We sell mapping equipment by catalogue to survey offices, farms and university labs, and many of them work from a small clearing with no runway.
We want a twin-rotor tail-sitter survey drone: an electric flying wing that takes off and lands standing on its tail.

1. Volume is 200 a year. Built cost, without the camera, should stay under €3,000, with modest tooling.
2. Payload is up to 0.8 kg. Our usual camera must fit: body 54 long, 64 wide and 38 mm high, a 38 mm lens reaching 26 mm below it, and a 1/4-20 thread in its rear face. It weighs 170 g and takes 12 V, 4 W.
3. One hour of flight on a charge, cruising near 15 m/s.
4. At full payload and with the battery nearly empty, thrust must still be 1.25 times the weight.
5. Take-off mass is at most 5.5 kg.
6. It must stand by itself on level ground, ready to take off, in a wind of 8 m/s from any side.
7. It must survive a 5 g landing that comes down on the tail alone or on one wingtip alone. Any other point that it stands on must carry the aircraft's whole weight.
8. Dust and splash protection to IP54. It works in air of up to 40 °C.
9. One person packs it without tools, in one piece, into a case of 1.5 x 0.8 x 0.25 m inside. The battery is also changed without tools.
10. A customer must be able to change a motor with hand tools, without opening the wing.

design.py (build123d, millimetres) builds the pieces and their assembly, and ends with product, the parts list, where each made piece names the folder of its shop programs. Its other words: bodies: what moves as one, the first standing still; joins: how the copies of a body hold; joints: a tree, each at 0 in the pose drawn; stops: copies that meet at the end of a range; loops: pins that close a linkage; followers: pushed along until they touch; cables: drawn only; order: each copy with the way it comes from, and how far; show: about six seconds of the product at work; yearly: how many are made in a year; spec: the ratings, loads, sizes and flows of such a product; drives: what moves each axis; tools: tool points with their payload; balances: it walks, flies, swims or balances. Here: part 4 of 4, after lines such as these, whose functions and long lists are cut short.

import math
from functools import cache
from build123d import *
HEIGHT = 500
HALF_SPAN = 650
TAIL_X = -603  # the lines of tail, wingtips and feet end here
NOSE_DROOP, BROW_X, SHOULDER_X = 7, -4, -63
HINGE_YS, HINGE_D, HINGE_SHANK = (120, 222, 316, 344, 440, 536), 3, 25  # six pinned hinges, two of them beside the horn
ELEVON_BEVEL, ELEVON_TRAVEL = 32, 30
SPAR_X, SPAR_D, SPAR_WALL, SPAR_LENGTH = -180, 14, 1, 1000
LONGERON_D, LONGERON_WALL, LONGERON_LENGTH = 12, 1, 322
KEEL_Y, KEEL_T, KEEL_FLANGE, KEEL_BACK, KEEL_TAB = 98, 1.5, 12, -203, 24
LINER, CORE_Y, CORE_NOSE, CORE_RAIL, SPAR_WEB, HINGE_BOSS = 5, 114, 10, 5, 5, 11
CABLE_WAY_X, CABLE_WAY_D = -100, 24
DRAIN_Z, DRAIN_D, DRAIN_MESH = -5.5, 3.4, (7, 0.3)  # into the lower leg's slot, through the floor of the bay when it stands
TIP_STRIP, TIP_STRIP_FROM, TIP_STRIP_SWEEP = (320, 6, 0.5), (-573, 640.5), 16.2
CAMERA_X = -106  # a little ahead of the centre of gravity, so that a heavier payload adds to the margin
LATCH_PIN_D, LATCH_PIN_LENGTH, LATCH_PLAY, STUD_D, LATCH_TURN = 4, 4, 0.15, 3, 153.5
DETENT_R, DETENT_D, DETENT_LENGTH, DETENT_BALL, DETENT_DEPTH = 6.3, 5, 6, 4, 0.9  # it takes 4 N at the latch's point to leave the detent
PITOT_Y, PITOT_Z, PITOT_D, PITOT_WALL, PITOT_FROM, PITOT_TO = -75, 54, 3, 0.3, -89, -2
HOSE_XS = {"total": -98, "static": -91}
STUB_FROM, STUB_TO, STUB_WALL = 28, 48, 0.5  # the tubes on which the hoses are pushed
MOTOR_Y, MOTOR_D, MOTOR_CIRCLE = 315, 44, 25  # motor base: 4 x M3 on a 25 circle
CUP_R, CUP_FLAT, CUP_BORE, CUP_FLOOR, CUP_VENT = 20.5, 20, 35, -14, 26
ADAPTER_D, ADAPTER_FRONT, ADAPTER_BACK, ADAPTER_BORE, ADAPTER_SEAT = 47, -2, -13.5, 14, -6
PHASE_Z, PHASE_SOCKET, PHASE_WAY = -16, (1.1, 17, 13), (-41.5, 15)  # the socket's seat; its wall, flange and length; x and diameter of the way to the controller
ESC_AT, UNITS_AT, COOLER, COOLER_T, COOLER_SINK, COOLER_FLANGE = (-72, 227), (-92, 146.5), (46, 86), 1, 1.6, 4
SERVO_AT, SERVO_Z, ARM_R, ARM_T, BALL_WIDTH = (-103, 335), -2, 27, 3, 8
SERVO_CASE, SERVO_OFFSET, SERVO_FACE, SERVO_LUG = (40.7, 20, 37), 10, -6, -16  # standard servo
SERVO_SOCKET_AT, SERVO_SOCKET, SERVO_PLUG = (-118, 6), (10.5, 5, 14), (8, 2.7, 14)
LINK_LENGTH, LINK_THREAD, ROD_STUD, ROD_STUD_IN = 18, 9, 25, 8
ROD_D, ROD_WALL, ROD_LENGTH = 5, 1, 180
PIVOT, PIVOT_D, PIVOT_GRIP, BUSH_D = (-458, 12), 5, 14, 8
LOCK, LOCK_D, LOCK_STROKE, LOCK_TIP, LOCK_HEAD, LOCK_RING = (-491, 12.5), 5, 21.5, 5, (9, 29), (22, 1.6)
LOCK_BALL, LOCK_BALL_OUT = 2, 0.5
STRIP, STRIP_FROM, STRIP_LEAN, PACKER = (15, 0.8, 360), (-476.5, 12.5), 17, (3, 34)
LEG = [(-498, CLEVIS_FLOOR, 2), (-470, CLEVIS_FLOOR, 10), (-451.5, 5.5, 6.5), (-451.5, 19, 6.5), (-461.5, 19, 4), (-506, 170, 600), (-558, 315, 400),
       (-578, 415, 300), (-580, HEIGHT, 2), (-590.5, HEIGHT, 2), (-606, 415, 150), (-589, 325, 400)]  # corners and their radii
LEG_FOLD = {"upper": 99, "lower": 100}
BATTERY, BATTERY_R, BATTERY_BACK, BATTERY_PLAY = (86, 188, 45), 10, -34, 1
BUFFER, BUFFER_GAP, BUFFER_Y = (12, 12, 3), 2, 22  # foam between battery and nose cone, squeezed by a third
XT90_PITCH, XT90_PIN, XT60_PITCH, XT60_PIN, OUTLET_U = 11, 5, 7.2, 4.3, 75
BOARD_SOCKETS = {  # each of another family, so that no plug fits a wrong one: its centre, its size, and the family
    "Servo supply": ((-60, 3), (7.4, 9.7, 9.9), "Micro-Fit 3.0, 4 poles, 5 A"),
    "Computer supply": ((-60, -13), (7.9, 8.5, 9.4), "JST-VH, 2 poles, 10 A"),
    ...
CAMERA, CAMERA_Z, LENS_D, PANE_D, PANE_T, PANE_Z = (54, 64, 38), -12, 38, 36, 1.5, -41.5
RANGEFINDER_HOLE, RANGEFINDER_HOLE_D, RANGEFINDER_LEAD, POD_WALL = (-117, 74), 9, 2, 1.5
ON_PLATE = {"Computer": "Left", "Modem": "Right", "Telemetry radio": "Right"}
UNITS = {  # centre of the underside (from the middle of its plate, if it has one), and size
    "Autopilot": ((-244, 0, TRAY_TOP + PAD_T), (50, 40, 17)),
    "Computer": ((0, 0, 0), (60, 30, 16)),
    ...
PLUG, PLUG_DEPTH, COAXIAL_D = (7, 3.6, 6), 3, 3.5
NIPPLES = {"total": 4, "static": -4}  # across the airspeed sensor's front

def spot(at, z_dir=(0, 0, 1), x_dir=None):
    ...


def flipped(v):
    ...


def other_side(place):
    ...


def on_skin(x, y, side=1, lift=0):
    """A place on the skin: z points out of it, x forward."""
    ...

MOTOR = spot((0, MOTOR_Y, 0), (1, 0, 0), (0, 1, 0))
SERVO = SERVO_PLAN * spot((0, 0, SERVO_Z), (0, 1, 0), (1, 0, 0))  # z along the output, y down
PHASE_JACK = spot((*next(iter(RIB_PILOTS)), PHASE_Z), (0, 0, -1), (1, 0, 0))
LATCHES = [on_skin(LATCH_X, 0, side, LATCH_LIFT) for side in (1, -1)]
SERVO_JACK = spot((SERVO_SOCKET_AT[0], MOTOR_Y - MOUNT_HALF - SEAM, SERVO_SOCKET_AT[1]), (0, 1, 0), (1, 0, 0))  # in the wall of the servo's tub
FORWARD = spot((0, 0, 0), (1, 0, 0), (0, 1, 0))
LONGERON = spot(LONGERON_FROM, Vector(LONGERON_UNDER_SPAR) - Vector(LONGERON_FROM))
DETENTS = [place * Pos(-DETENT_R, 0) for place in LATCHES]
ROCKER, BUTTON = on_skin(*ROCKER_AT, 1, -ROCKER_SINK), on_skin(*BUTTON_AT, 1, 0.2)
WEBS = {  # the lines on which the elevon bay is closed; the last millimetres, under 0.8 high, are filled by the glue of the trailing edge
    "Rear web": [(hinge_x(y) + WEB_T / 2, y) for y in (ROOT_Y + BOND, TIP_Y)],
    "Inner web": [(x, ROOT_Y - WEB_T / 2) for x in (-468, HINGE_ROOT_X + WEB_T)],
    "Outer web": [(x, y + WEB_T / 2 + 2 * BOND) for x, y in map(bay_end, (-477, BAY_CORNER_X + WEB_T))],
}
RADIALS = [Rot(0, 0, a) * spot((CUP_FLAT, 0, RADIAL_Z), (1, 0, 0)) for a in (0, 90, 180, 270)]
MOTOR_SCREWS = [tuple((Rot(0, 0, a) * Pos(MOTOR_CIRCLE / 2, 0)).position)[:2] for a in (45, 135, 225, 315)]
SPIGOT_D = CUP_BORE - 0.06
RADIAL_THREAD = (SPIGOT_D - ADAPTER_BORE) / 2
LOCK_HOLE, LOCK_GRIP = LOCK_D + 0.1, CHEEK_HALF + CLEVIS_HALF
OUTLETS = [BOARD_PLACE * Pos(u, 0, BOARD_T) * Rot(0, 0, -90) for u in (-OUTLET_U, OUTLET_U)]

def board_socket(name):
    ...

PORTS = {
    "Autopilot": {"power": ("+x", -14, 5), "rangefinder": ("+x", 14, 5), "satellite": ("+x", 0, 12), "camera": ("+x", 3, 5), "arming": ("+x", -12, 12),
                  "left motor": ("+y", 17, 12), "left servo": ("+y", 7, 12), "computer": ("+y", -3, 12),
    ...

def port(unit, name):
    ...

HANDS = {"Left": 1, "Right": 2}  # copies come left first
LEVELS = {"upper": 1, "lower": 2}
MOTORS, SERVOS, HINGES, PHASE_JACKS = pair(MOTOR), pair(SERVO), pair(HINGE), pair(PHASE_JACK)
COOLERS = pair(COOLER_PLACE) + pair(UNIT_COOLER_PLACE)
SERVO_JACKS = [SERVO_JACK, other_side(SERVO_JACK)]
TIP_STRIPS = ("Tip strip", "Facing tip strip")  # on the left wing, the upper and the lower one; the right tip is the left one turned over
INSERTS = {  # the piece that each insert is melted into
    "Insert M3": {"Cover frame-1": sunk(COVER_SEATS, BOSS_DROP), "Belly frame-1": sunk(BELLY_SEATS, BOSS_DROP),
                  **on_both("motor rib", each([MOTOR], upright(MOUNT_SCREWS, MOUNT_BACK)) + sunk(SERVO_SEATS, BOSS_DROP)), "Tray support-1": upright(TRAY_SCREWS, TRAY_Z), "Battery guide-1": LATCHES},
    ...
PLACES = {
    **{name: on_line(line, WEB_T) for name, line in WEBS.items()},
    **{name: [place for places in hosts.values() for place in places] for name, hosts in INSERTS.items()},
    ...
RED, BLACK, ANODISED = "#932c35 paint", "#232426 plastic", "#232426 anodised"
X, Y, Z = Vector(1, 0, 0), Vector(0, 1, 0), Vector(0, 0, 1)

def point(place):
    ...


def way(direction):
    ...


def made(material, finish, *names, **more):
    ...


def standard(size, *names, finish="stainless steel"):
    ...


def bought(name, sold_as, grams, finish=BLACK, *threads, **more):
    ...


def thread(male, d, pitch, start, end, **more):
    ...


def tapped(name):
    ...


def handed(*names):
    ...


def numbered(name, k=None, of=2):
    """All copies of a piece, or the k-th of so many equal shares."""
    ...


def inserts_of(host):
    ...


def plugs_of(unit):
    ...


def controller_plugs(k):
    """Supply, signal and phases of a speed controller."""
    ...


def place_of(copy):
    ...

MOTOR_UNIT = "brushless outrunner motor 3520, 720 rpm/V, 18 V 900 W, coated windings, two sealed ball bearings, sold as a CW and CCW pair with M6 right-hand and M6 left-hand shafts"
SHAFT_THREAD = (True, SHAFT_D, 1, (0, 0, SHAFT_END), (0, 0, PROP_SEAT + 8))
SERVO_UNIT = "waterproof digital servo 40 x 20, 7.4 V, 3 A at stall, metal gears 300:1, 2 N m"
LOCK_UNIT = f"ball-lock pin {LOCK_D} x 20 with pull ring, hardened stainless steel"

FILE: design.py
DETENT_UNIT = f"smooth ball plunger {DETENT_D} x {DETENT_LENGTH}, stainless, 6 to 12 N"
HINGE_UNIT = f"pinned hinge point {HINGE_D} x {2 * HINGE_SHANK}, nylon with steel pin"
LINK_UNIT, BUTTON_UNIT = "ball link M3", "sealed arming push button 8 mm, IP67, 5 V 20 mA"
CORES = handed("lower core", "upper core")
LINERS = [*CORES, "Tip core", "Belly liner"]
PIECES = {
    **made("ASA", RED, "Upper shell", "Lower shell", *WEBS, *handed("elevon top", "elevon bottom")),
    **made("foam", "white plastic", "Tail core", *handed("elevon core")),  # rigid bead foam, 50 g a litre
    **made("foam", "white plastic", *LINERS),  # rigid bead foam, 30 g a litre
    **made("foam", "dark grey plastic", "Damper pad"),
    **made("PA12", RED, "Top cover", "Antenna window", "Nose cone", "Payload hatch", "Rangefinder pod", "Battery guide", "Tail shoe", "Tip shoe",
           *handed("servo cover", "motor rib", "horn plate")),
    **made("PA12", BLACK, "Tail hard point", "Cover frame", "Hump frame", "Belly frame", "Tray support", "Payload cradle", "Nose latch", "Leg rest", "Pitot pedestal",
           *handed("keel", "cooler frame", "unit frame", "horn")),
    **made("aluminium 6061-T6", ANODISED, "Motor mount", "Leg clevis", "Propeller washer", *handed("spinner")),
    **made("aluminium 6061-T6", "#4a4c4f anodised", "Motor adapter"),
    **made("aluminium 5052-H32", "aluminium", "Cooling plate"),
    **made("phenolic laminate", "#232426 paint", *handed("leg half")),
    **made("phenolic laminate", "#b9a25a plastic", "Avionics tray", "Leg packer"),
    **made("spruce", "spruce", "Leg core"),
    **made("acetal (POM)", BLACK, "Leg bush"),
    **made("rubber", "black rubber", "Tail sole", "Tip sole", "Foot sole"),  # cast polyurethane, 60 Shore A
    **made("acrylic", "clear", "Camera pane"),
    **made("stainless steel 304", "stainless steel", "Hose stub"),
    **made("FR4", "green plastic", "Power board"),
    # Screws in the motors, their mounts, the servo arms and the clevises are set with medium thread locker.
    **standard("ISO7380 M3x8", "Cover screw", "Hatch screw", "Servo cover screw", "Radial screw", "Arm screw"),
    **standard("ISO7380 M3x6", "Tray screw"),
    **standard("ISO7380 M3x10", "Mount screw", "Rear antenna screw"),
    **standard("ISO7380 M3x12", "Arm bolt"),
    **standard("ISO7380 M3x16", "Front antenna screw", "Horn bolt"),
    **standard("ISO7380 M2.5x5", "Cooler screw"),
    **standard("ISO7380 M2.5x6", "Board screw"),
    **standard("ISO7380 M2.5x8", "Rest screw"),
    **standard("ISO7380 M2.5x16", "Pedestal screw"),
    **standard("ISO4762 M3x8", "Motor screw"),
    **standard("ISO4762 M2.5x10", "Clevis screw", finish="blackened steel"),
    **standard("TAPPING 2.2x9.5", "Horn screw"),
    **standard("TAPPING 2.9x9.5", "Servo screw", "Cradle screw"),
    **standard("ISO4035 M3", "Rod nut"),
    **standard("ISO10511 M3", "Horn nut"),
    **standard("ISO10511 M4", "Pivot nut"),
    **standard("ISO4035 M8x0.75", "Button nut"),
    **standard(f"ROD M3x{ROD_STUD}", "Rod stud"),
    **standard("INSERT M3x5", "Insert M3", finish="brass"),
    **standard("INSERT M2.5x4", "Insert M2.5", finish="brass"),
    **standard("INSERT M2x3", "Insert M2", finish="brass"),
    **bought("Friction washer", "wave spring washer 5.3 x 10, stainless, 120 N at 0.65 high", 0.13, "stainless steel", flexible=True),
    **bought("Rocker switch", "sealed snap-in rocker switch 19 x 13 with panel gasket, IP65, 24 V 3 A", 5),
    **bought("Spar", f"carbon tube {SPAR_D} x {SPAR_D - 2 * SPAR_WALL} x {SPAR_LENGTH}", 63, material="carbon fibre"),
    **bought("Longeron", f"carbon tube {LONGERON_D} x {LONGERON_D - 2 * LONGERON_WALL} x {LONGERON_LENGTH}", 17, material="carbon fibre"),
    **bought("Pushrod", f"carbon tube {ROD_D} x {ROD_D - 2 * ROD_WALL} x {ROD_LENGTH}", 3.5, material="carbon fibre"),
    **bought("Leg strip", "pultruded carbon strip {} x {} x {}".format(*STRIP), 6.7, material="carbon fibre"),
    **{name: {"bought": "pultruded carbon strip {1} x {2} x {0}".format(*TIP_STRIP), "grams": 1.5, "finish": BLACK, "material": "carbon fibre"} for name in TIP_STRIPS},
    **bought("Hinge fork", HINGE_UNIT, 0.2, "white plastic", material="PA6"),
    **bought("Hinge blade", HINGE_UNIT, 0.2, "white plastic", material="PA6"),
    **bought("Pitot tube", f"pitot-static probe {PITOT_D} mm, stainless", 2.5, "stainless steel"),
    **{name: {"bought": "soft closed-cell EPDM foam tape 3 x 1.5, self-adhesive", "material": "foam", "finish": "black rubber"}
       for name in ("Cover gasket", "Nose gasket", "Belly gasket", "Cooler gasket", *handed("servo gasket"))},
    **bought("Battery buffer", "closed-cell foam pad {} x {} x {}, self-adhesive".format(*BUFFER), 0.1, "black rubber", material="foam"),
    **bought("Vent membrane", "self-adhesive vent membrane 6, IP67", 0.01, "white plastic"),
    **bought("Latch screw", "button-head shoulder screw 4 x 4, M3", 0.8, "stainless steel", thread(True, 3, 0.5, (0, 0, -LATCH_PIN_LENGTH), (0, 0, -LATCH_PIN_LENGTH - 4.5))),
    **bought("Detent body", DETENT_UNIT, 0.4, "stainless steel"),
    **bought("Detent ball", DETENT_UNIT, 0.26, "stainless steel"),
    **bought("Grommet", f"split grommet {RANGEFINDER_LEAD} x {RANGEFINDER_HOLE_D}", 0.4, "black rubber", material="rubber"),  # it closes round the rangefinder's lead after its plug has passed
    **bought("Drain mesh", f"self-adhesive drain mesh {DRAIN_MESH[0]}, dust-tight to IP5X", 0.01),
    **bought("Motor stator", MOTOR_UNIT, 60, ANODISED, *(thread(False, 3, 0.5, (*p, ADAPTER_FRONT), (*p, 3)) for p in MOTOR_SCREWS)),
    **bought("Motor winding", MOTOR_UNIT, 75, "copper"),
    **bought("Left motor rotor", MOTOR_UNIT, 80, ANODISED, thread(*SHAFT_THREAD)),
    **bought("Right motor rotor", MOTOR_UNIT, 80, ANODISED, thread(*SHAFT_THREAD, left=True)),
    **bought("Left propeller", "carbon propeller 13 x 6.5, clockwise from behind", 20, "#3c3e41 plastic"),
    **bought("Right propeller", "carbon propeller 13 x 6.5, counter-clockwise from behind", 20, "#3c3e41 plastic"),
    **bought("Speed controller", "brushless speed controller 3-6S 60 A with current limit, and XT60, MT60 and JST-GH sockets", 48),
    **bought("Servo case", SERVO_UNIT, 55),
    **bought("Servo output", SERVO_UNIT, 4, "brass", thread(False, 3, 0.5, (0, 0, -1), (0, 0, -8))),
    **bought("Servo arm", "aluminium servo arm 25T, 27 long", 2.7, ANODISED, thread(False, 3, 0.5, (0, ARM_R, ARM_T / 2), (0, ARM_R, -ARM_T / 2))),
    **bought("Ball link", LINK_UNIT, 0.5, BLACK, thread(False, 3, 0.5, (LINK_LENGTH, 0, 0), (LINK_LENGTH - LINK_THREAD, 0, 0))),
    **bought("Link ball", LINK_UNIT, 0.7, "brass"),
    **bought("Pivot pin", "low-head shoulder screw 5 x 14, M4", 3.8, "stainless steel", thread(True, 4, 0.7, (0, 0, -PIVOT_GRIP), (0, 0, -PIVOT_GRIP - 7))),
    **bought("Lock pin", LOCK_UNIT, 12, "stainless steel"),
    **bought("Lock ball", LOCK_UNIT, 0.03, "stainless steel"),
    **bought("Arming button", BUTTON_UNIT, 3, BLACK, thread(True, 8, 0.75, (0, 0, 0), (0, 0, -8))),
    **bought("Button cap", BUTTON_UNIT, 0.3, "white plastic"),
    **bought("Battery", "lithium-ion battery pack 5S3P 18 V 15 Ah 270 Wh, 120 A peak, with fuse, protection, thermistor, pull strap and floating XT90 socket", 1100, "dark grey plastic"),
    **bought("Battery plug", "XT90 board plug 90 A, 120 A peak", 7, "yellow plastic"),
    **bought("Power socket", "XT60 board socket 60 A", 3.5, "yellow plastic"),
    **bought("Power plug", "XT60 cable plug 60 A", 3.5, "yellow plastic"),
    **bought("Motor plug", "MT60 cable plug, 3 poles, 60 A", 4),
    **bought("Motor socket", "MT60 panel socket, 3 poles, 60 A", 4),
    **bought("Signal plug", "JST-GH cable plug", 0.1, "white plastic"),  # supplies use three 1 A contacts a pole
    **bought("Coaxial plug", "MMCX coaxial cable plug, 50 ohm", 0.4, "brass"),
    **bought("Servo socket", "keyed servo socket for a panel, 3 poles, 5 A", 0.8),
    **bought("Servo plug", "keyed servo plug, 3 poles, 5 A", 0.4),
    **{piece: entry for name, (_, _, family) in BOARD_SOCKETS.items() for part, kind in (("socket", "board socket"), ("plug", "cable plug"))
       for piece, entry in bought(f"{name} {part}", f"{kind} {family}", 0.5, "white plastic").items()},
    **bought("Autopilot", "autopilot with inertial sensors, 5 V 2.5 W", 39, "dark grey plastic"),
    **bought("Computer", "companion computer 5 V 5 W, cooled through its aluminium base", 40, "aluminium"),
    **bought("Telemetry radio", "telemetry and control radio 2.4 GHz, 5 V 2 W", 22, "#28508c anodised"),
    **bought("Modem", "cellular modem 4G, 5 V 2 W", 20, "aluminium"),
    **bought("Airspeed sensor", "airspeed sensor with a barometer on its static port, 5 V", 5),
    **bought("Satellite receiver", "four-constellation satellite receiver with patch antenna and compass, 5 V", 24, "#c9b79c plastic"),
    **bought("Cellular antenna", "cellular antenna, cased", 9, BLACK, *tapped("Cellular antenna")),
    **bought("Telemetry antenna", "adhesive dipole antenna 2.4 GHz", 2),
    **bought("Rangefinder", "laser rangefinder 12 m, 5 V, IP65", 5),
    **bought("Camera", "mapping camera 24 MP with lens, 12 V 4 W", 170, BLACK, thread(False, 6.35, 1.27, (-CAMERA[0] / 2, 0, 14), (6.5 - CAMERA[0] / 2, 0, 14))),
    **bought("Camera screw", "camera screw 1/4-20 x 7.5", 4, "stainless steel", thread(True, 6.35, 1.27, (0, 0, 0), (0, 0, -7.5))),
}
PIECES["Motor adapter"]["threads"] = [thread(False, 3, 0.5, (p * Pos(0, 0, SPIGOT_D / 2 - CUP_FLAT)).position, (p * Pos(0, 0, SPIGOT_D / 2 - CUP_FLAT - RADIAL_THREAD)).position) for p in RADIALS]

# ---------------------------------------------------------------- what moves, and what holds what
SHELLS = ("Upper shell-1", "Lower shell-1")

BODIES, JOINTS, STOPS, LOOPS, DRIVES = {"airframe": []}, [], [], [], []
ON_SPAR = [f"{name}-1" for name in handed("keel", "motor rib")]
JOINS = [
    [*SHELLS, "glue"],
    *([copy, skin, "glue"] for skin in SHELLS for copy in ("Tail core-1", "Tail shoe-1", "Tail hard point-1", "Battery guide-1", *ON_SPAR,
                                                           *(c for name in ("Tip core", "Tip shoe", *WEBS) for c in numbered(name)))),
    *([copy, "Spar-1", "glue"] for copy in (*ON_SPAR, *(f"{name}-1" for name in CORES))),
    *([f"{name}-1", "Upper shell-1", "glue"] for name in ("Cover frame", "Hump frame")),
    *([f"{name}-1", "Lower shell-1", "glue"] for name in ("Belly frame", "Tray support", "Rangefinder pod", "Belly liner", *handed("cooler frame", "unit frame"))),
    *([f"{a}-1", f"{b}-1", "glue"] for a, b in (("Antenna window", "Hump frame"), ("Satellite receiver", "Hump frame"), ("Cover gasket", "Cover frame"), ("Belly gasket", "Belly frame"),
                                                ("Nose gasket", "Battery guide"), ("Camera pane", "Payload hatch"), ("Pitot tube", "Pitot pedestal"), ("Rangefinder", "Rangefinder pod"),
                                                ("Damper pad", "Avionics tray"), ("Autopilot", "Damper pad"), ("Airspeed sensor", "Avionics tray"), ("Telemetry radio", "Modem"), ("Drain mesh", "Tail hard point"), ("Tail sole", "Tail shoe"))),
    ["Computer-1", "Cooling plate-3", "glue"], ["Modem-1", "Cooling plate-4", "glue"], ["Grommet-1", "Lower shell-1", "snap"],
    *([copy, f"{host}-1", "glue"] for name, host in (("Vent membrane", "Top cover"), ("Battery buffer", "Nose cone"), ("Hose stub", "Pitot pedestal")) for copy in numbered(name)),
    *([insert, host, "press"] for host in dict.fromkeys(h for table in INSERTS.values() for h in table) for insert in inserts_of(host)),  # knurled and melted in
    *([plug, f"{unit}-1", "press"] for unit in PORTS for plug in plugs_of(unit)),  # they latch
    ["Rocker switch-1", "Top cover-1", "snap"],
    *([f"Tip sole-{k}", f"Tip shoe-{k}", "glue"] for k in HANDS.values()),
    ["Battery plug-1", "Power board-1", "solder"],
    *(join for name in BOARD_SOCKETS for join in ([f"{name} socket-1", "Power board-1", "solder"], [f"{name} plug-1", f"{name} socket-1", "press"])),
]
for hand, k in HANDS.items():
    side, axis = hand.lower(), way(SERVOS[k - 1])
    arm_ball, horn_ball = numbered("Link ball", k)
    BODIES |= {
        f"{side} rotor": [f"{hand} motor rotor-1", f"{hand} propeller-1", f"Propeller washer-{k}", f"{hand} spinner-1"],
        f"{side} elevon": [*(f"{hand} {name}-1" for name in ("elevon top", "elevon bottom", "elevon core", "horn", "horn plate")), *numbered("Hinge blade", k),
                           *numbered("Horn screw", k), horn_ball, f"Horn bolt-{k}", f"Horn nut-{k}"],
        f"{side} servo": [f"Servo output-{k}", f"Servo arm-{k}", f"Arm screw-{k}", arm_ball, f"Arm bolt-{k}"],
        f"{side} rod": [f"Pushrod-{k}", *numbered("Rod stud", k), *numbered("Rod nut", k), *numbered("Ball link", k)],
    }
    up = axis if k == 1 else [-v for v in axis]  # a positive angle raises the trailing edge
    JOINTS += [
        {"name": f"{side} rotor", "type": "hinge", "on": "airframe", "moves": f"{side} rotor", "at": point(MOTORS[k - 1]), "axis": way(X if k == 1 else -X)},
        {"name": f"{side} elevon", "type": "hinge", "on": "airframe", "moves": f"{side} elevon", "at": point(HINGES[k - 1]), "axis": up, "range": [-ELEVON_TRAVEL, ELEVON_TRAVEL]},
        {"name": f"{side} servo", "type": "hinge", "on": "airframe", "moves": f"{side} servo", "at": point(SERVOS[k - 1]), "axis": up, "range": [-ELEVON_TRAVEL, ELEVON_TRAVEL]},
        {"name": f"{side} rod", "type": "hinge", "on": f"{side} servo", "moves": f"{side} rod", "at": point(place_of(arm_ball)), "axis": up},  # both ends are ball links
    ]
    LOOPS += [{"between": [f"{side} rod", f"{side} elevon"], "at": point(place_of(horn_ball)), "axis": up}]
    DRIVES += [
        {"joint": f"{side} rotor", "by": [f"Motor stator-{k}", f"{hand} motor rotor-1"], "rated": 0.5, "peak": 0.65, "speed": 54600, "brake": False},
        {"joint": f"{side} servo", "by": [f"Servo case-{k}", f"Servo output-{k}"], "rated": 0.8, "peak": 2, "speed": 460, "brake": False},
    ]
    JOINS += [
        *([f"{hand} {a}-1", f"{hand} {b}-1", "glue"] for a, b in (("elevon top", "elevon bottom"), ("elevon core", "elevon top"), ("elevon core", "elevon bottom"), ("horn", "elevon bottom"), ("horn", "elevon top"), ("servo gasket", "motor rib"))),
        *([f"{hand} lower core-1", copy, "glue"] for copy in (*SHELLS, f"{hand} upper core-1", f"Rear web-{k}", f"Telemetry antenna-{k}", *numbered("Hinge fork", k))),
        *([f"{hand} upper core-1", copy, "glue"] for copy in ("Upper shell-1", f"Rear web-{k}", *numbered("Hinge fork", k))),
        *([f"{name}-{k}", copy, "glue"] for name, skin in zip(TIP_STRIPS, SHELLS if k == 1 else SHELLS[::-1]) for copy in (skin, f"Tip core-{k}", f"Tip shoe-{k}")),
        *([f"{hand} elevon core-1", copy, "glue"] for copy in numbered("Hinge blade", k)),
        *([f"Longeron-{k}", f"{name}-1", "glue"] for name in (f"{hand} keel", "Tail hard point", "Belly liner")), [f"{hand} keel-1", "Battery guide-1", "glue"],
        [f"Speed controller-{k}", f"Cooling plate-{k}", "glue"], *([plug, f"Speed controller-{k}", "press"] for plug in controller_plugs(k)),
        [f"Cooler gasket-{k}", f"{hand} cooler frame-1", "glue"], [f"Cooler gasket-{k + 2}", f"{hand} unit frame-1", "glue"],
        [f"Servo socket-{k}", f"{hand} motor rib-1", "glue"], [f"Servo plug-{k}", f"Servo socket-{k}", "press"],
        [f"Motor socket-{k}", f"{hand} motor rib-1", "glue"], [f"Motor plug-{k + 2}", f"Motor socket-{k}", "press"],
        *([stud, f"Pushrod-{k}", "glue"] for stud in numbered("Rod stud", k)), *([fork, f"Rear web-{k}", "glue"] for fork in numbered("Hinge fork", k)),
        [f"Power socket-{k}", "Power board-1", "solder"], [f"Power plug-{k}", f"Power socket-{k}", "press"],
    ]
BALL_IN, DETENT_IN = LOCK_BALL_OUT + 0.05, DETENT_DEPTH + 0.05
FOLLOWERS = []
for level, k in LEVELS.items():
    sign = 1 if k == 1 else -1
    halves, strips = [f"{name}-{k}" for name in handed("leg half")], numbered("Leg strip", k)
    pin, ball, clevis, latch, detent = (f"{name}-{k}" for name in ("Lock pin", "Lock ball", "Leg clevis", "Nose latch", "Detent ball"))
    BODIES |= {f"{level} leg": [*halves, f"Foot sole-{k}", *strips, f"Leg packer-{k}", f"Leg core-{k}", f"Leg bush-{k}", *numbered("Friction washer", k)],
               f"{level} lock": [pin], f"{level} lock ball": [ball], f"{level} latch": [latch], f"{level} detent": [detent]}
    JOINTS += [
        {"name": f"{level} lock", "type": "slide", "on": "airframe", "moves": f"{level} lock", "at": point(place_of(pin)), "axis": way(place_of(pin)), "range": [0, LOCK_GRIP + LOCK_TIP + 1],
         "comes_out": True, "after": {f"{level} lock ball": BALL_IN}, "holds_by": [ball, clevis]},
        {"name": f"{level} lock ball", "type": "slide", "on": f"{level} lock", "moves": f"{level} lock ball", "at": point(place_of(ball)), "axis": way(-X), "range": [0, BALL_IN], "holds_by": [pin, ball]},
        {"name": f"{level} leg", "type": "hinge", "on": "airframe", "moves": f"{level} leg", "at": point((PIVOT[0], 0, sign * PIVOT[1])), "axis": way(Y * sign), "range": [0, LEG_FOLD[level]],
         "after": {f"{level} lock ball": BALL_IN, f"{level} lock": LOCK_STROKE}, "holds_by": [pin, halves[0]], "lifted": True},  # folded, it lies on its rest against the drag of the wave washers
        {"name": f"{level} latch", "type": "hinge", "on": "airframe", "moves": f"{level} latch", "at": point(LATCHES[k - 1]), "axis": way(LATCHES[k - 1]), "range": [0, LATCH_TURN], "holds_by": [detent, latch]},
        {"name": f"{level} detent", "type": "slide", "on": "airframe", "moves": f"{level} detent", "at": point(place_of(detent)), "axis": way(-Plane(LATCHES[k - 1]).z_dir), "range": [0, DETENT_IN]},
    ]
    FOLLOWERS += [{"joint": f"{level} detent", "between": [detent, latch], "toward": -1}]
    STOPS += [
        {"joint": f"{level} leg", "at": 0, "between": [halves[0], clevis]},
        {"joint": f"{level} leg", "at": LEG_FOLD[level], "between": [halves[0], "Leg rest-1" if k == 1 else "Payload hatch-1"]},
        {"joint": f"{level} lock", "at": 0, "between": [pin, clevis]},
        *({"joint": f"{level} lock ball", "at": at, "between": [ball, pin]} for at in (0, BALL_IN)),
        *({"joint": f"{level} latch", "at": at, "between": [latch, "Nose cone-1"]} for at in (0, LATCH_TURN)),
    ]
    JOINS += [[*halves, "glue"], *([f"Foot sole-{k}", half, "glue"] for half in halves), [f"Detent body-{k}", "Battery guide-1", "glue"],
              *(join for half, strip in zip(halves, strips) for join in ([f"Leg bush-{k}", half, "press"], [strip, half, "glue"], [strip, f"Leg packer-{k}", "glue"], [strip, f"Leg core-{k}", "glue"]))]
UNLATCHED = {f"{level} latch": 90 for level in LEVELS}
BODIES |= {"nose": ["Nose cone-1", *inserts_of("Nose cone-1"), *numbered("Battery buffer")], "battery": ["Battery-1"]}
JOINTS += [
    {"name": "nose", "type": "slide", "on": "airframe", "moves": "nose", "at": point((BROW_X, 0, 0)), "axis": way(X), "range": [0, 160], "comes_out": True, "after": UNLATCHED, "holds_by": ["Nose latch-1", "Nose cone-1"]},
    {"name": "battery", "type": "slide", "on": "airframe", "moves": "battery", "at": point((BATTERY_BACK, 0, 0)), "axis": way(X), "range": [0, 80], "comes_out": True, "after": UNLATCHED | {"nose": 160}, "holds_by": ["Battery buffer-1", "Battery-1"]},
]
STOPS += [{"joint": "nose", "at": 0, "between": ["Nose cone-1", "Upper shell-1"]}, {"joint": "battery", "at": 0, "between": ["Battery-1", "Battery guide-1"]}]


# ---------------------------------------------------------------- order of assembly
def put(copy, direction=None, travel=80):
    """One step; a plain name stands for its only copy."""
    names = [n if n[-1].isdigit() and "-" in n or n[0] == "@" else f"{n}-1" for n in ([copy] if isinstance(copy, str) else copy)]
    return {"put": names} | ({"from": way(direction), "travel": travel} if direction is not None else {})


def fit(names, travel=25):
    """Screws, nuts, inserts and plugs, each along its own axis."""
    return [put(copy, place_of(copy), travel) for copy in names]


def aside(name, steps, direction, travel=80):
    """Built on the bench, then put in as one."""
    return [{"group": name, "steps": steps}, put(f"@{name}", direction, travel)]


def with_inserts(name, direction, travel=80):
    return aside(name.lower(), [put(name), *fit(inserts_of(f"{name}-1"), 8)], direction, travel)


def plugged(unit, direction, travel=40):
    return aside(unit.lower(), [put(unit), *fit(plugs_of(unit), 5)], direction, travel)


def elevon_steps(hand, k):
    """The hinges are bonded into the elevon and threaded through the rear web; all is then laid into the grooves of the lower core."""
    forward = Plane(HINGES[k - 1]).x_dir
    steps = [put(f"{hand} elevon bottom"), put(f"{hand} elevon core", Z, 30), put(f"{hand} elevon top", Z, 30),
             *(put(list(halves), forward, 30) for halves in zip(numbered("Hinge fork", k), numbered("Hinge blade", k))), put(f"Rear web-{k}", forward, 30)]
    return aside(f"{hand.lower()} elevon", steps, Z)


def into_tub(name, k):
    """Up through the servo's opening, then into the wall of its tub."""
    return {"put": [f"{name}-{k}"], "path": [[20 * v for v in way(SERVO_JACKS[k - 1])], [0, 0, -40]]}


def wing_steps(hand, k):
    out, side = SERVOS[k - 1], hand.lower()
    aft = -Plane(HINGES[k - 1]).x_dir
    links, balls = numbered("Ball link", k), numbered("Link ball", k)
    along = place_of(links[0]).position - place_of(links[1]).position
    servo = [put([f"Servo case-{k}", f"Servo output-{k}"]), put(f"Servo arm-{k}", out, 10), *fit([f"Arm screw-{k}"]), put(f"{hand} servo cover", -Z, 50), *fit(numbered("Servo screw", k), 12)]
    link = [put(f"Pushrod-{k}")]
    for stud, nut, eye, ball, outward in zip(numbered("Rod stud", k), numbered("Rod nut", k), links, balls, (along, -along)):
        link += [put(stud, outward, 15), put(nut, outward, 15), put([eye, ball], outward, 15)]
    inward = -Plane(COOLERS[k + 1]).z_dir
    units = [put(f"Cooling plate-{k + 2}"), *(step for unit, wing in ON_PLATE.items() if wing == hand for step in plugged(unit, inward, 15))]
    controller = [put(f"Cooling plate-{k}"), put(f"Speed controller-{k}", -Plane(COOLERS[k - 1]).z_dir, 10), *fit(controller_plugs(k), 12)]
    motor = [put([f"Motor stator-{k}", f"Motor winding-{k}", f"{hand} motor rotor"]), put(f"Motor adapter-{k}", -X, 20), *fit(numbered("Motor screw", k)), put(f"Motor mount-{k}", -X, 20), *fit(numbered("Radial screw", k))]
    return [
        put(f"{hand} horn", -Z, 30), put(f"{hand} horn plate", Z, 10), *fit(numbered("Horn screw", k)),
        into_tub("Servo plug", k), put(f"{hand} servo gasket", -Z, 20), *aside(f"{side} servo", servo, -Z, 50), *fit(numbered("Servo cover screw", k)),
        *aside(f"{side} link", link, aft, 40), *fit([f"Arm bolt-{k}", f"Horn bolt-{k}", f"Horn nut-{k}"]),
        *aside(f"{side} motor", motor, X, 60), *fit(numbered("Mount screw", k)), *fit([f"Motor plug-{k + 2}"], 12),  # the motor's own plug goes into its socket from outside
        *(step for name, steps, n in (("controller", controller, k), ("units", units, k + 2))
          for step in (put(f"Cooler gasket-{n}", COOLERS[n - 1], 10), *aside(f"{side} {name}", steps, COOLERS[n - 1], 40), *fit(numbered("Cooler screw", n, len(COOLERS))))),
    ]


def leg_steps(k):
    up, right = (Z, -Y) if k == 1 else (-Z, Y)
    strips = numbered("Leg strip", k)
    steps = [put(f"Left leg half-{k}"), *(put(copy, right, 10) for copy in (strips[0], f"Leg packer-{k}", f"Leg core-{k}", strips[1], f"Right leg half-{k}")),
             put(f"Foot sole-{k}", -X, 10), put(f"Leg bush-{k}", -Plane(place_of(f"Leg bush-{k}")).z_dir, 10), *fit(numbered("Friction washer", k), 5), put(f"Leg clevis-{k}", -up, 30), *fit([f"Pivot pin-{k}", f"Pivot nut-{k}"])]
    return aside(f"leg {k}", steps, up, 30)


def rib_steps(hand, k):
    steps = [put(f"{hand} motor rib"), *fit(inserts_of(f"{hand} motor rib-1"), 8), into_tub("Servo socket", k), *fit([f"Motor socket-{k}"], 15)]
    return aside(f"{hand.lower()} motor rib", steps, Z)


# The skeleton is bonded on the bench: the battery guide's mortises clock and space the keels. Its spar then drops into the saddles of the motor ribs, which the lower shell has placed.
SKELETON_STEPS = [put("Spar"), *(put(f"{hand} keel", outboard, 420) for hand, outboard in zip(HANDS, (Y, -Y)))]
GUIDE_STEPS = [put("Battery guide"), *fit(inserts_of("Battery guide-1"), 8), *(put([f"Detent body-{k}", f"Detent ball-{k}"], DETENTS[k - 1], 10) for k in LEVELS.values()), put("Nose gasket", X, 20)]
SKELETON_STEPS += [*aside("battery guide", GUIDE_STEPS, X, 30), *fit(["Longeron-1"], LONGERON_LENGTH), *with_inserts("Tail hard point", -Plane(LONGERON).z_dir),
                   *fit(["Longeron-2"], LONGERON_LENGTH + 10), {"put": ["Drain mesh-1"], "path": [[10, 0, 0], [0, 0, -30]]}]
BOARD_STEPS = [put("Power board"), put("Battery plug", X, 10), *fit(numbered("Power socket"), 10), *fit(numbered("Power plug", 1), 12),
               *fit([f"{name} {part}-1" for part in ("socket", "plug") for name in BOARD_SOCKETS], 12)]
TOP_STEPS = [put("Upper shell"), *(put(name, -Z) for name in handed("upper core")), *with_inserts("Cover frame", -Z), *with_inserts("Hump frame", -Z), *plugged("Satellite receiver", Z), put("Antenna window", Z, 10)]
TRAY_STEPS = [put("Avionics tray"), put("Damper pad", Z, 10), *plugged("Autopilot", Z), *plugged("Airspeed sensor", Z)]
COVER_STEPS = [put("Top cover"), *fit(inserts_of("Top cover-1"), 8), *fit(["Rocker switch-1"]), put(["Arming button", "Button cap"], BUTTON, 20), *fit(["Button nut-1"], 15),
               *fit(numbered("Vent membrane"), 5), *plugged("Cellular antenna", -Z), *fit(["Rear antenna screw-1", "Front antenna screw-1"])]
PAYLOAD_STEPS = [put("Payload hatch"), put("Camera pane", Z, 10), put("Payload cradle", Z, 10), *fit(numbered("Cradle screw")), *plugged("Camera", Z, 60), *fit(["Camera screw-1"])]
NOSE_STEPS = [put("Nose cone"), *fit(inserts_of("Nose cone-1"), 8), *fit(numbered("Battery buffer"), 10)]
ORDER = [  # the lower shell lies in its forming tool until the upper one closes it; the harness is laid before that, and every unit is plugged to it outside its opening
    put("Lower shell"), *fit(["Grommet-1"], 10), *(put(name, Z) for name in (*handed("lower core"), "Belly liner")), *fit(numbered("Telemetry antenna"), 10),
    *(step for name in ("Belly frame", "Tray support", *handed("cooler frame", "unit frame")) for step in with_inserts(name, Z)),
    *(step for hand, k in HANDS.items() for step in rib_steps(hand, k)),
    put("Tail shoe", Z), put("Tail core", Z), put(["Facing tip strip-1", "Tip strip-2"], Z), *(put(numbered(name), Z) for name in ("Tip shoe", "Tip core", "Inner web", "Outer web")),
    put(["Tip strip-1", "Facing tip strip-2"], Z),
    *aside("skeleton", SKELETON_STEPS, Z, 110), *(step for hand, k in HANDS.items() for step in elevon_steps(hand, k)), *aside("upper shell", TOP_STEPS, Z, 110),
    *aside("power board", BOARD_STEPS, X, 110), *fit(numbered("Board screw")),
    *(step for hand, k in HANDS.items() for step in wing_steps(hand, k)),
    *aside("rangefinder pod", [put("Rangefinder pod"), *plugged("Rangefinder", -X, 30)], -Z, 20),
    *aside("tray", TRAY_STEPS, Z), *fit(numbered("Tray screw")),
    put("Cover gasket", Z, 20), *aside("top cover", COVER_STEPS, Z), *fit(numbered("Cover screw")),
    *aside("pitot", [put("Pitot pedestal"), put("Pitot tube", X, 40), put(numbered("Hose stub"), -Z, 15)], Z, 20), *fit(numbered("Pedestal screw")), put("Leg rest", Z, 20), *fit(numbered("Rest screw")),
    put("Tail sole", -X, 20), put(numbered("Tip sole"), -X, 20),
    *leg_steps(1), *leg_steps(2), *fit(numbered("Clevis screw")), *(put([f"Lock pin-{k}", f"Lock ball-{k}"], place_of(f"Lock pin-{k}"), 30) for k in LEVELS.values()),
    put("Belly gasket", -Z, 20), *aside("payload", PAYLOAD_STEPS, -Z), *fit(numbered("Hatch screw")),
    put("Battery", X, 100), *aside("nose cone", NOSE_STEPS, X, 100), *fit(numbered("Nose latch") + numbered("Latch screw"), 15),
    *(put(copy, X, 30) for hand, k in HANDS.items() for copy in (f"{hand} propeller", f"Propeller washer-{k}", f"{hand} spinner")),
]


# ---------------------------------------------------------------- cables
def cable(d, finish, start, *rest):
    """From one terminal to another through the given points; a terminal is a place whose z points along the leaving cable."""
    *via, end = rest
    points = [start.position, *map(Vector, via), end.position]
    ways = [Plane(start).z_dir, *((b - a) / (b - a).length ** 2 + (c - b) / (c - b).length ** 2 for a, b, c in zip(points, points[1:], points[2:])), -Plane(end).z_dir]
    return {"d": d, "finish": finish, "through": [["airframe", point(p), way(w)] for p, w in zip(points, ways)]}


def both_wings(d, finish, start, *rest):
    image = lambda p: other_side(p) if isinstance(p, Location) else flipped(Vector(p))
    return [cable(d, finish, start, *rest), cable(d, finish, *map(image, (start, *rest)))]


def plug_end(unit, name):
    return port(unit, name) * Pos(0, 0, PLUG[2] - PLUG_DEPTH)


def board_end(name):
    return board_socket(name) * Pos(0, 0, BOARD_SOCKETS[name][1][2] + 3)


def on_wing(k, points):
    """Points of the left wing, on wing k."""
    return [Vector(p) if k == 1 else flipped(Vector(p)) for p in points]


def on_side(k, place):
    return place if k == 1 else other_side(place)


def service_loop(x, y, r, z0, z1, start, sweep):
    """Points of a loop that lies level round (x, y), from one bearing on through so many degrees; it climbs to pass over itself."""
    steps = abs(sweep) // 45
    return [(Pos(x, y, z0 + (z1 - z0) * k / steps) * Rot(0, 0, start + sweep * k / steps) * Pos(r, 0)).position for k in range(steps + 1)]


def arch(end, r, bearing, sweep=135):
    """Points of a bow that leaves an upright terminal toward a bearing in plan, from the terminal on."""
    up, level = Plane(end).z_dir, Vector(1, 0, 0).rotate(Axis.Z, bearing * math.copysign(1, end.position.Y))
    return [end.position + up * r * math.sin(a) + level * r * (1 - math.cos(a)) for a in map(math.radians, range(45, sweep + 1, 45))]


def in_lane(name):
    """Points of a lead's own lane through the left keel and wing root."""
    x, z = LANES[name]
    return [(CABLE_WAY_X + x, y, z) for y in (KEEL_Y + 4, CORE_Y + 3)]


def supply_lead(k, pole):
    """Minus (1) is at the bevelled end of each XT60, and plus (-1) at the square one."""
    start, end = (place_of(f"Power plug-{n}") * Pos(pole * XT60_PITCH / 2, 0, 24) for n in (k, len(OUTLETS) + k))
    lane, z = "minus" if pole > 0 else "plus", start.position.Z
    via = [*service_loop(-104, 62, 15, z, 12 + 0.7 * z, 90, 270), *in_lane(lane), (-91, 145, 5 + z)]
    last, bow = ((-100, 177, 8), arch(end, 14, -145, 90)) if end.position.X < ESC_AT[0] else ((-94, 179, 6), arch(end, 13, -140, 90))
    return cable(3.8, BLACK_WIRE if pole > 0 else RED_WIRE, start, *on_wing(k, [*via, last]), *bow[::-1], end)


def phase_leads(k, n):
    """From the controller to the socket in the motor rib, with a bow that lets the controller out; and from the plug outside to the motor."""
    pin = Pos(3.2 * n, 2 - 3 * abs(n))
    start, inner, outer = (on_side(k, place * pin * spot((0, 0, z), (0, 0, z))) for place, z in ((Pos(place_of("Motor plug-1").position) * Rot(0, 0, 90), 9), (PHASE_JACK, -PHASE_SOCKET[2]), (PHASE_JACK, 9)))
    inside = [(-95 + 2 * n, 255 - 2 * n, 14 - 2 * n), (-88, 266 - 3 * n, 2), (-65, 268 - 3 * n, -2), *((PHASE_WAY[0] + 3 * n, y, 1) for y in (281, 300))]
    outside = [(-15 - n, 357 - 2.5 * n, -26 + 2 * n), (0, 351 + 2.5 * n, -11 + 3 * n)]
    return [cable(2.6, BLACK_WIRE, start, *arch(start, 13, 180 - 8 * n, 90), *on_wing(k, inside), *arch(inner, 12, -95, 90)[::-1], inner),
            cable(2.6, BLACK_WIRE, outer, *arch(outer, 12 - 2 * n, 65, 90), *on_wing(k, outside), on_side(k, MOTOR * spot((MOTOR_D / 2 - 1, 4 * n, 2.8), (1, 0, 0))))]


def servo_socket_end(k, pin):
    return SERVO_JACKS[k - 1] * spot((2.5 * pin, 0, 1 - SERVO_SOCKET[2]), (0, 0, -1))


def from_autopilot(n):
    """The n-th of the leads that run side by side from the autopilot over the spar to a wing."""
    return [(-222 - 8 * n, 48 + 3 * n, 10), (-196 - 2 * n, 74 + 3 * n, 11), (-150, 82 + 3 * n, 11 - n), (-116 - n, 85 + 2.5 * n, 8 - 2 * n)]


def to_unit(unit, name, lane, *bow):
    """From the cable way to a unit on a cooling plate, in a bow that lets it out of the wing with its plugs on."""
    end = plug_end(unit, name)
    return [*on_wing(HANDS[ON_PLATE[unit]], in_lane(lane)), *arch(end, *bow)[::-1], end]


def wing_leads(hand, k):
    side, signal_end = hand.lower(), place_of(controller_plugs(k)[1]) * Pos(0, 0, PLUG[2] - PLUG_DEPTH)
    upright_loop = [(FORWARD * Pos(p)).position for p in service_loop(0, 2, 17, -66, -71, -90, -360)]
    in_bay = [(-75, 64, 14), *service_loop(-113, 62, 15, 19, 24, 90, 270)] if k == 1 else [(-67, 50, 4), *upright_loop, (-72, -39, -9), (-90, -67, -7), (-103, -86, 4)]
    return [
        *(supply_lead(k, pole) for pole in (1, -1)), *(lead for n in (-1, 0, 1) for lead in phase_leads(k, n)),
        cable(2, GREY_WIRE, plug_end("Autopilot", f"{side} motor"), *on_wing(k, [*from_autopilot(0), *in_lane("throttle"), (-103, 146, 8), (-103, 177, -2), (-108, 208, 0)]), *arch(signal_end, 15, 170)[::-1], signal_end),
        cable(2.5, RED_WIRE, board_end("Servo supply") * Pos(0, 4.5 * k - 6.75), *in_bay, *on_wing(k, [*in_lane("servo supply"), (-98, 147, 17), (-106, 177, 6), (-114, 235, 10)]), servo_socket_end(k, 1)),
        cable(1.5, ORANGE_WIRE, plug_end("Autopilot", f"{side} servo"), *on_wing(k, [*from_autopilot(1), *in_lane("servo signal"), (-104, 146, 13), (-108, 177, 3), (-118, 235, 7)]), servo_socket_end(k, -1)),
    ]


def pitot_hose(name):
    stub, across, (at, size) = spot((HOSE_XS[name], PITOT_Y, STUB_FROM), (0, 0, -1)), NIPPLES[name], UNITS["Airspeed sensor"]
    return cable(4, "clear", stub, *arch(stub, 18, 180 + 3 * across, 90), (-179, -58 + across, 12), (-204, -45 + across, 4), Pos(at) * spot((size[0] / 2 + 5, across, 6), (1, 0, 0)))


# Rails. Battery 18 V (15 to 21), fused in the pack, by the keyed XT90 to the power board, through its MOSFET main switch and shunt: 60 A in hover, 105 A for seconds.
#   The rocker feeds the main switch's gates: off, it cuts both motors, both servos and all other rails. It takes 3 mA, so that a film of water cannot switch it on.
#   18 V, 50 A peak each: XT60 and 12 AWG to each 60 A speed controller; MT60 and three thin-walled 14 AWG phase leads on to the socket under the nacelle,
#   into which the motor's own leads plug (sensorless, no brake).
#   7.4 V, two rails of 5 A: each straight to one elevon servo (3 A at stall, own position sensor), whose signal comes from the autopilot.
#   5 V, 2 A, for flight alone: with the current and voltage signals to the autopilot, which feeds the radio, satellite receiver,
#   airspeed sensor, rangefinder and arming button, and sends the throttle signal to each speed controller.
#   5 V, 5 A: to the computer and its modem.   12 V, 2 A: to the camera, which the autopilot triggers.
#   Each of these five converters limits its own output current, and has a fuse at its input, so that a failed one leaves the others running.
# Service loops let the power board come 95 forward, out of its sleeve; the top cover and the camera 100 out; and tray, servos and cooling plates 50.
BLACK_WIRE, RED_WIRE, GREY_WIRE, ORANGE_WIRE = "black rubber", "red plastic", "grey plastic", "orange plastic"
LANES = {"minus": (4, 2), "plus": (6, 6), "servo supply": (3, 9), "throttle": (-1, 4), "servo signal": (-3, 6),
         "computer supply": (6, -6), "data": (-9, -1), "modem": (-3, -9), "cellular": (-5, -7), "left antenna": (-5, -3), "right antenna": (1, -10)}  # x and z from the way's centre
CABLES = [
    *(lead for hand, k in HANDS.items() for lead in wing_leads(hand, k)),
    *both_wings(2, ORANGE_WIRE, SERVO_JACK * Pos(0, 0, SERVO_PLUG[2] - 6), (-120, 306, 13), *service_loop(-104, 322, 15, 17, 12, 135, -225), (-119, 309, 10), (-128, 302, 3), (-122, 295, -2),
                SERVO * spot((SERVO_OFFSET - SERVO_CASE[0] / 2, 0, -37), (-1, 0, 0))),
    cable(3.5, GREY_WIRE, board_end("Autopilot supply"), (-95, -49, -23), *service_loop(-142, -66, 17, -22, -16, 90, 360), (-181, -34, -14), (-200, -17, -5), plug_end("Autopilot", "power")),
    cable(2.5, RED_WIRE, board_end("Camera supply"), *service_loop(-89, -68, 16, -19, -12, -90, -315), (-101, -76, -10), (-102, -58, -9), (-94, -46, -3), plug_end("Camera", "power")),
    cable(2.5, RED_WIRE, board_end("Computer supply"), (-73, 72, -17), *service_loop(-109, 61, 15, -15, -10, 90, 270), *to_unit("Computer", "power", "computer supply", 11, -110)),
    *(cable(1.5, RED_WIRE, board_end("Switch") * Pos(1.25 * s, 0), (-100, -46, 22 + s), *service_loop(-146, -60, 18, 22 + s, 27 + s, 90, 360), (-190, -38, 19 + s), (-222 + 5 * s, -43, 17), ROCKER * spot((3.5 * s, 2.4, -14.5), (0, 1, 0))) for s in (1, -1)),
    cable(2, GREY_WIRE, BUTTON * spot((0, 0, -14), (0, 0, -1)), (-198, -58, 15), *service_loop(-196, -29, 17, 16, 12, 0, 405), plug_end("Autopilot", "arming")),
    cable(2.5, GREY_WIRE, plug_end("Satellite receiver", "autopilot"), *service_loop(-180, -12, 12, 37, 29, 90, 360), (-201, 0, 18), plug_end("Autopilot", "satellite")),
    cable(2, GREY_WIRE, plug_end("Camera", "autopilot"), *service_loop(-160, 32, 18, 20, 25, -90, -360), (-190, 12, 15), plug_end("Autopilot", "camera")),
    cable(2, GREY_WIRE, plug_end("Autopilot", "radio"), *on_wing(2, from_autopilot(2)), *to_unit("Telemetry radio", "autopilot", "data", 9, -115)),
    cable(2, GREY_WIRE, plug_end("Autopilot", "airspeed"), (-264, -36, 2), plug_end("Airspeed sensor", "autopilot")),
    cable(2.5, GREY_WIRE, plug_end("Autopilot", "computer"), *from_autopilot(2), *to_unit("Computer", "autopilot", "data", 15, -100)),
    cable(2.5, GREY_WIRE, *to_unit("Computer", "modem", "modem", 9, -55)[::-1], (-126, 85, -5), (-161, 63, -5), (-163, 20, -3), (-162, -20, -4), (-158, -62, -6), (-126, -84, -6), *to_unit("Modem", "computer", "modem", 13, -80)),
    cable(2, GREY_WIRE, plug_end("Autopilot", "rangefinder"), (-198, 20, -6), (-178, 40, -14), *service_loop(-146, 66, 14, -18, -24, -90, 360), (-123, 60, -20), (-118, 71, -23),
          *((on_skin(*RANGEFINDER_HOLE, -1) * Pos(0, 0, z)).position for z in (-2, 2)), (-118.5, 75, -43), plug_end("Rangefinder", "autopilot")),
    cable(1.4, BLACK_WIRE, plug_end("Cellular antenna", "modem"), *service_loop(-276, -48, 18, 13, 17, 180, 450), (-215, -78, 15), (-180, -89, 14), (-130, -92, 0), *to_unit("Modem", "antenna", "cellular", 7, -95)),
    cable(1.4, BLACK_WIRE, PLACES["Telemetry antenna"][0] * Pos(0, 5, 2), (-250, 94, 10), (-206, 75, 16), (-180, 48, 11), (-166, 20, 2), (-164, -60, 1), (-120, -83, -7),
          *to_unit("Telemetry radio", "left antenna", "left antenna", 12, -125, 180)),
    cable(1.4, BLACK_WIRE, PLACES["Telemetry antenna"][1] * Pos(0, -5, 2), (-250, -95, 3), (-206, -90, 4), (-179, -88, 9), (-126, -89, -9), *to_unit("Telemetry radio", "right antenna", "right antenna", 15, -125, 180)),
    *map(pitot_hose, HOSE_XS),
]

product = {
    "name": "Twin-rotor tail-sitter survey drone",
    "yearly": 200,
    "pieces": PIECES,
    "bodies": BODIES,
    "joins": JOINS,
    "joints": JOINTS,
    "stops": STOPS,
    "loops": LOOPS,
    "followers": FOLLOWERS,
    "drives": DRIVES,
    "tools": [{"on": "Payload cradle-1", "at": point((CAMERA_X, 0, 0)), "payload_kg": 0.8}],
    "balances": True,
    "order": ORDER,
    "cables": CABLES,
    "show": [
        *({"move": {"left rotor": 720 * (n + 1), "right rotor": 720 * (n + 1), "left servo": left, "right servo": right}, "seconds": 0.8, "steady": True}
          for n, (left, right) in enumerate([(0, 0), (-28, -28), (28, 28), (28, -28), (-28, 28), (0, 0)])),
        {"move": {f"{level} lock ball": BALL_IN for level in LEVELS}, "seconds": 0.1},
        {"move": {f"{level} lock": LOCK_STROKE for level in LEVELS}, "seconds": 0.3},
        {"move": {f"{level} leg": LEG_FOLD[level] for level in LEVELS}, "seconds": 1.3},
    ],
    "spec": {"grams": 3800 + 170, "size": [None, 2 * HALF_SPAN, 2 * HEIGHT], "volts": 18, "watts": 220, "run_hours": 1, "ip": 54,
             "loads": [*({"on": f"Motor mount-{k}", "newtons": 32, "way": way(X)} for k in HANDS.values()),
                       {"on": "Left leg half-2", "newtons": 45, "way": way(X), "at": point((TAIL_X, 0, -LEG[-2][1]))},  # its weight on one foot
                       *({"on": shoe, "newtons": 225, "way": way(X)} for shoe in ("Tail shoe-1", "Tip shoe-1"))]},  # a landing at 5 g on one point
}
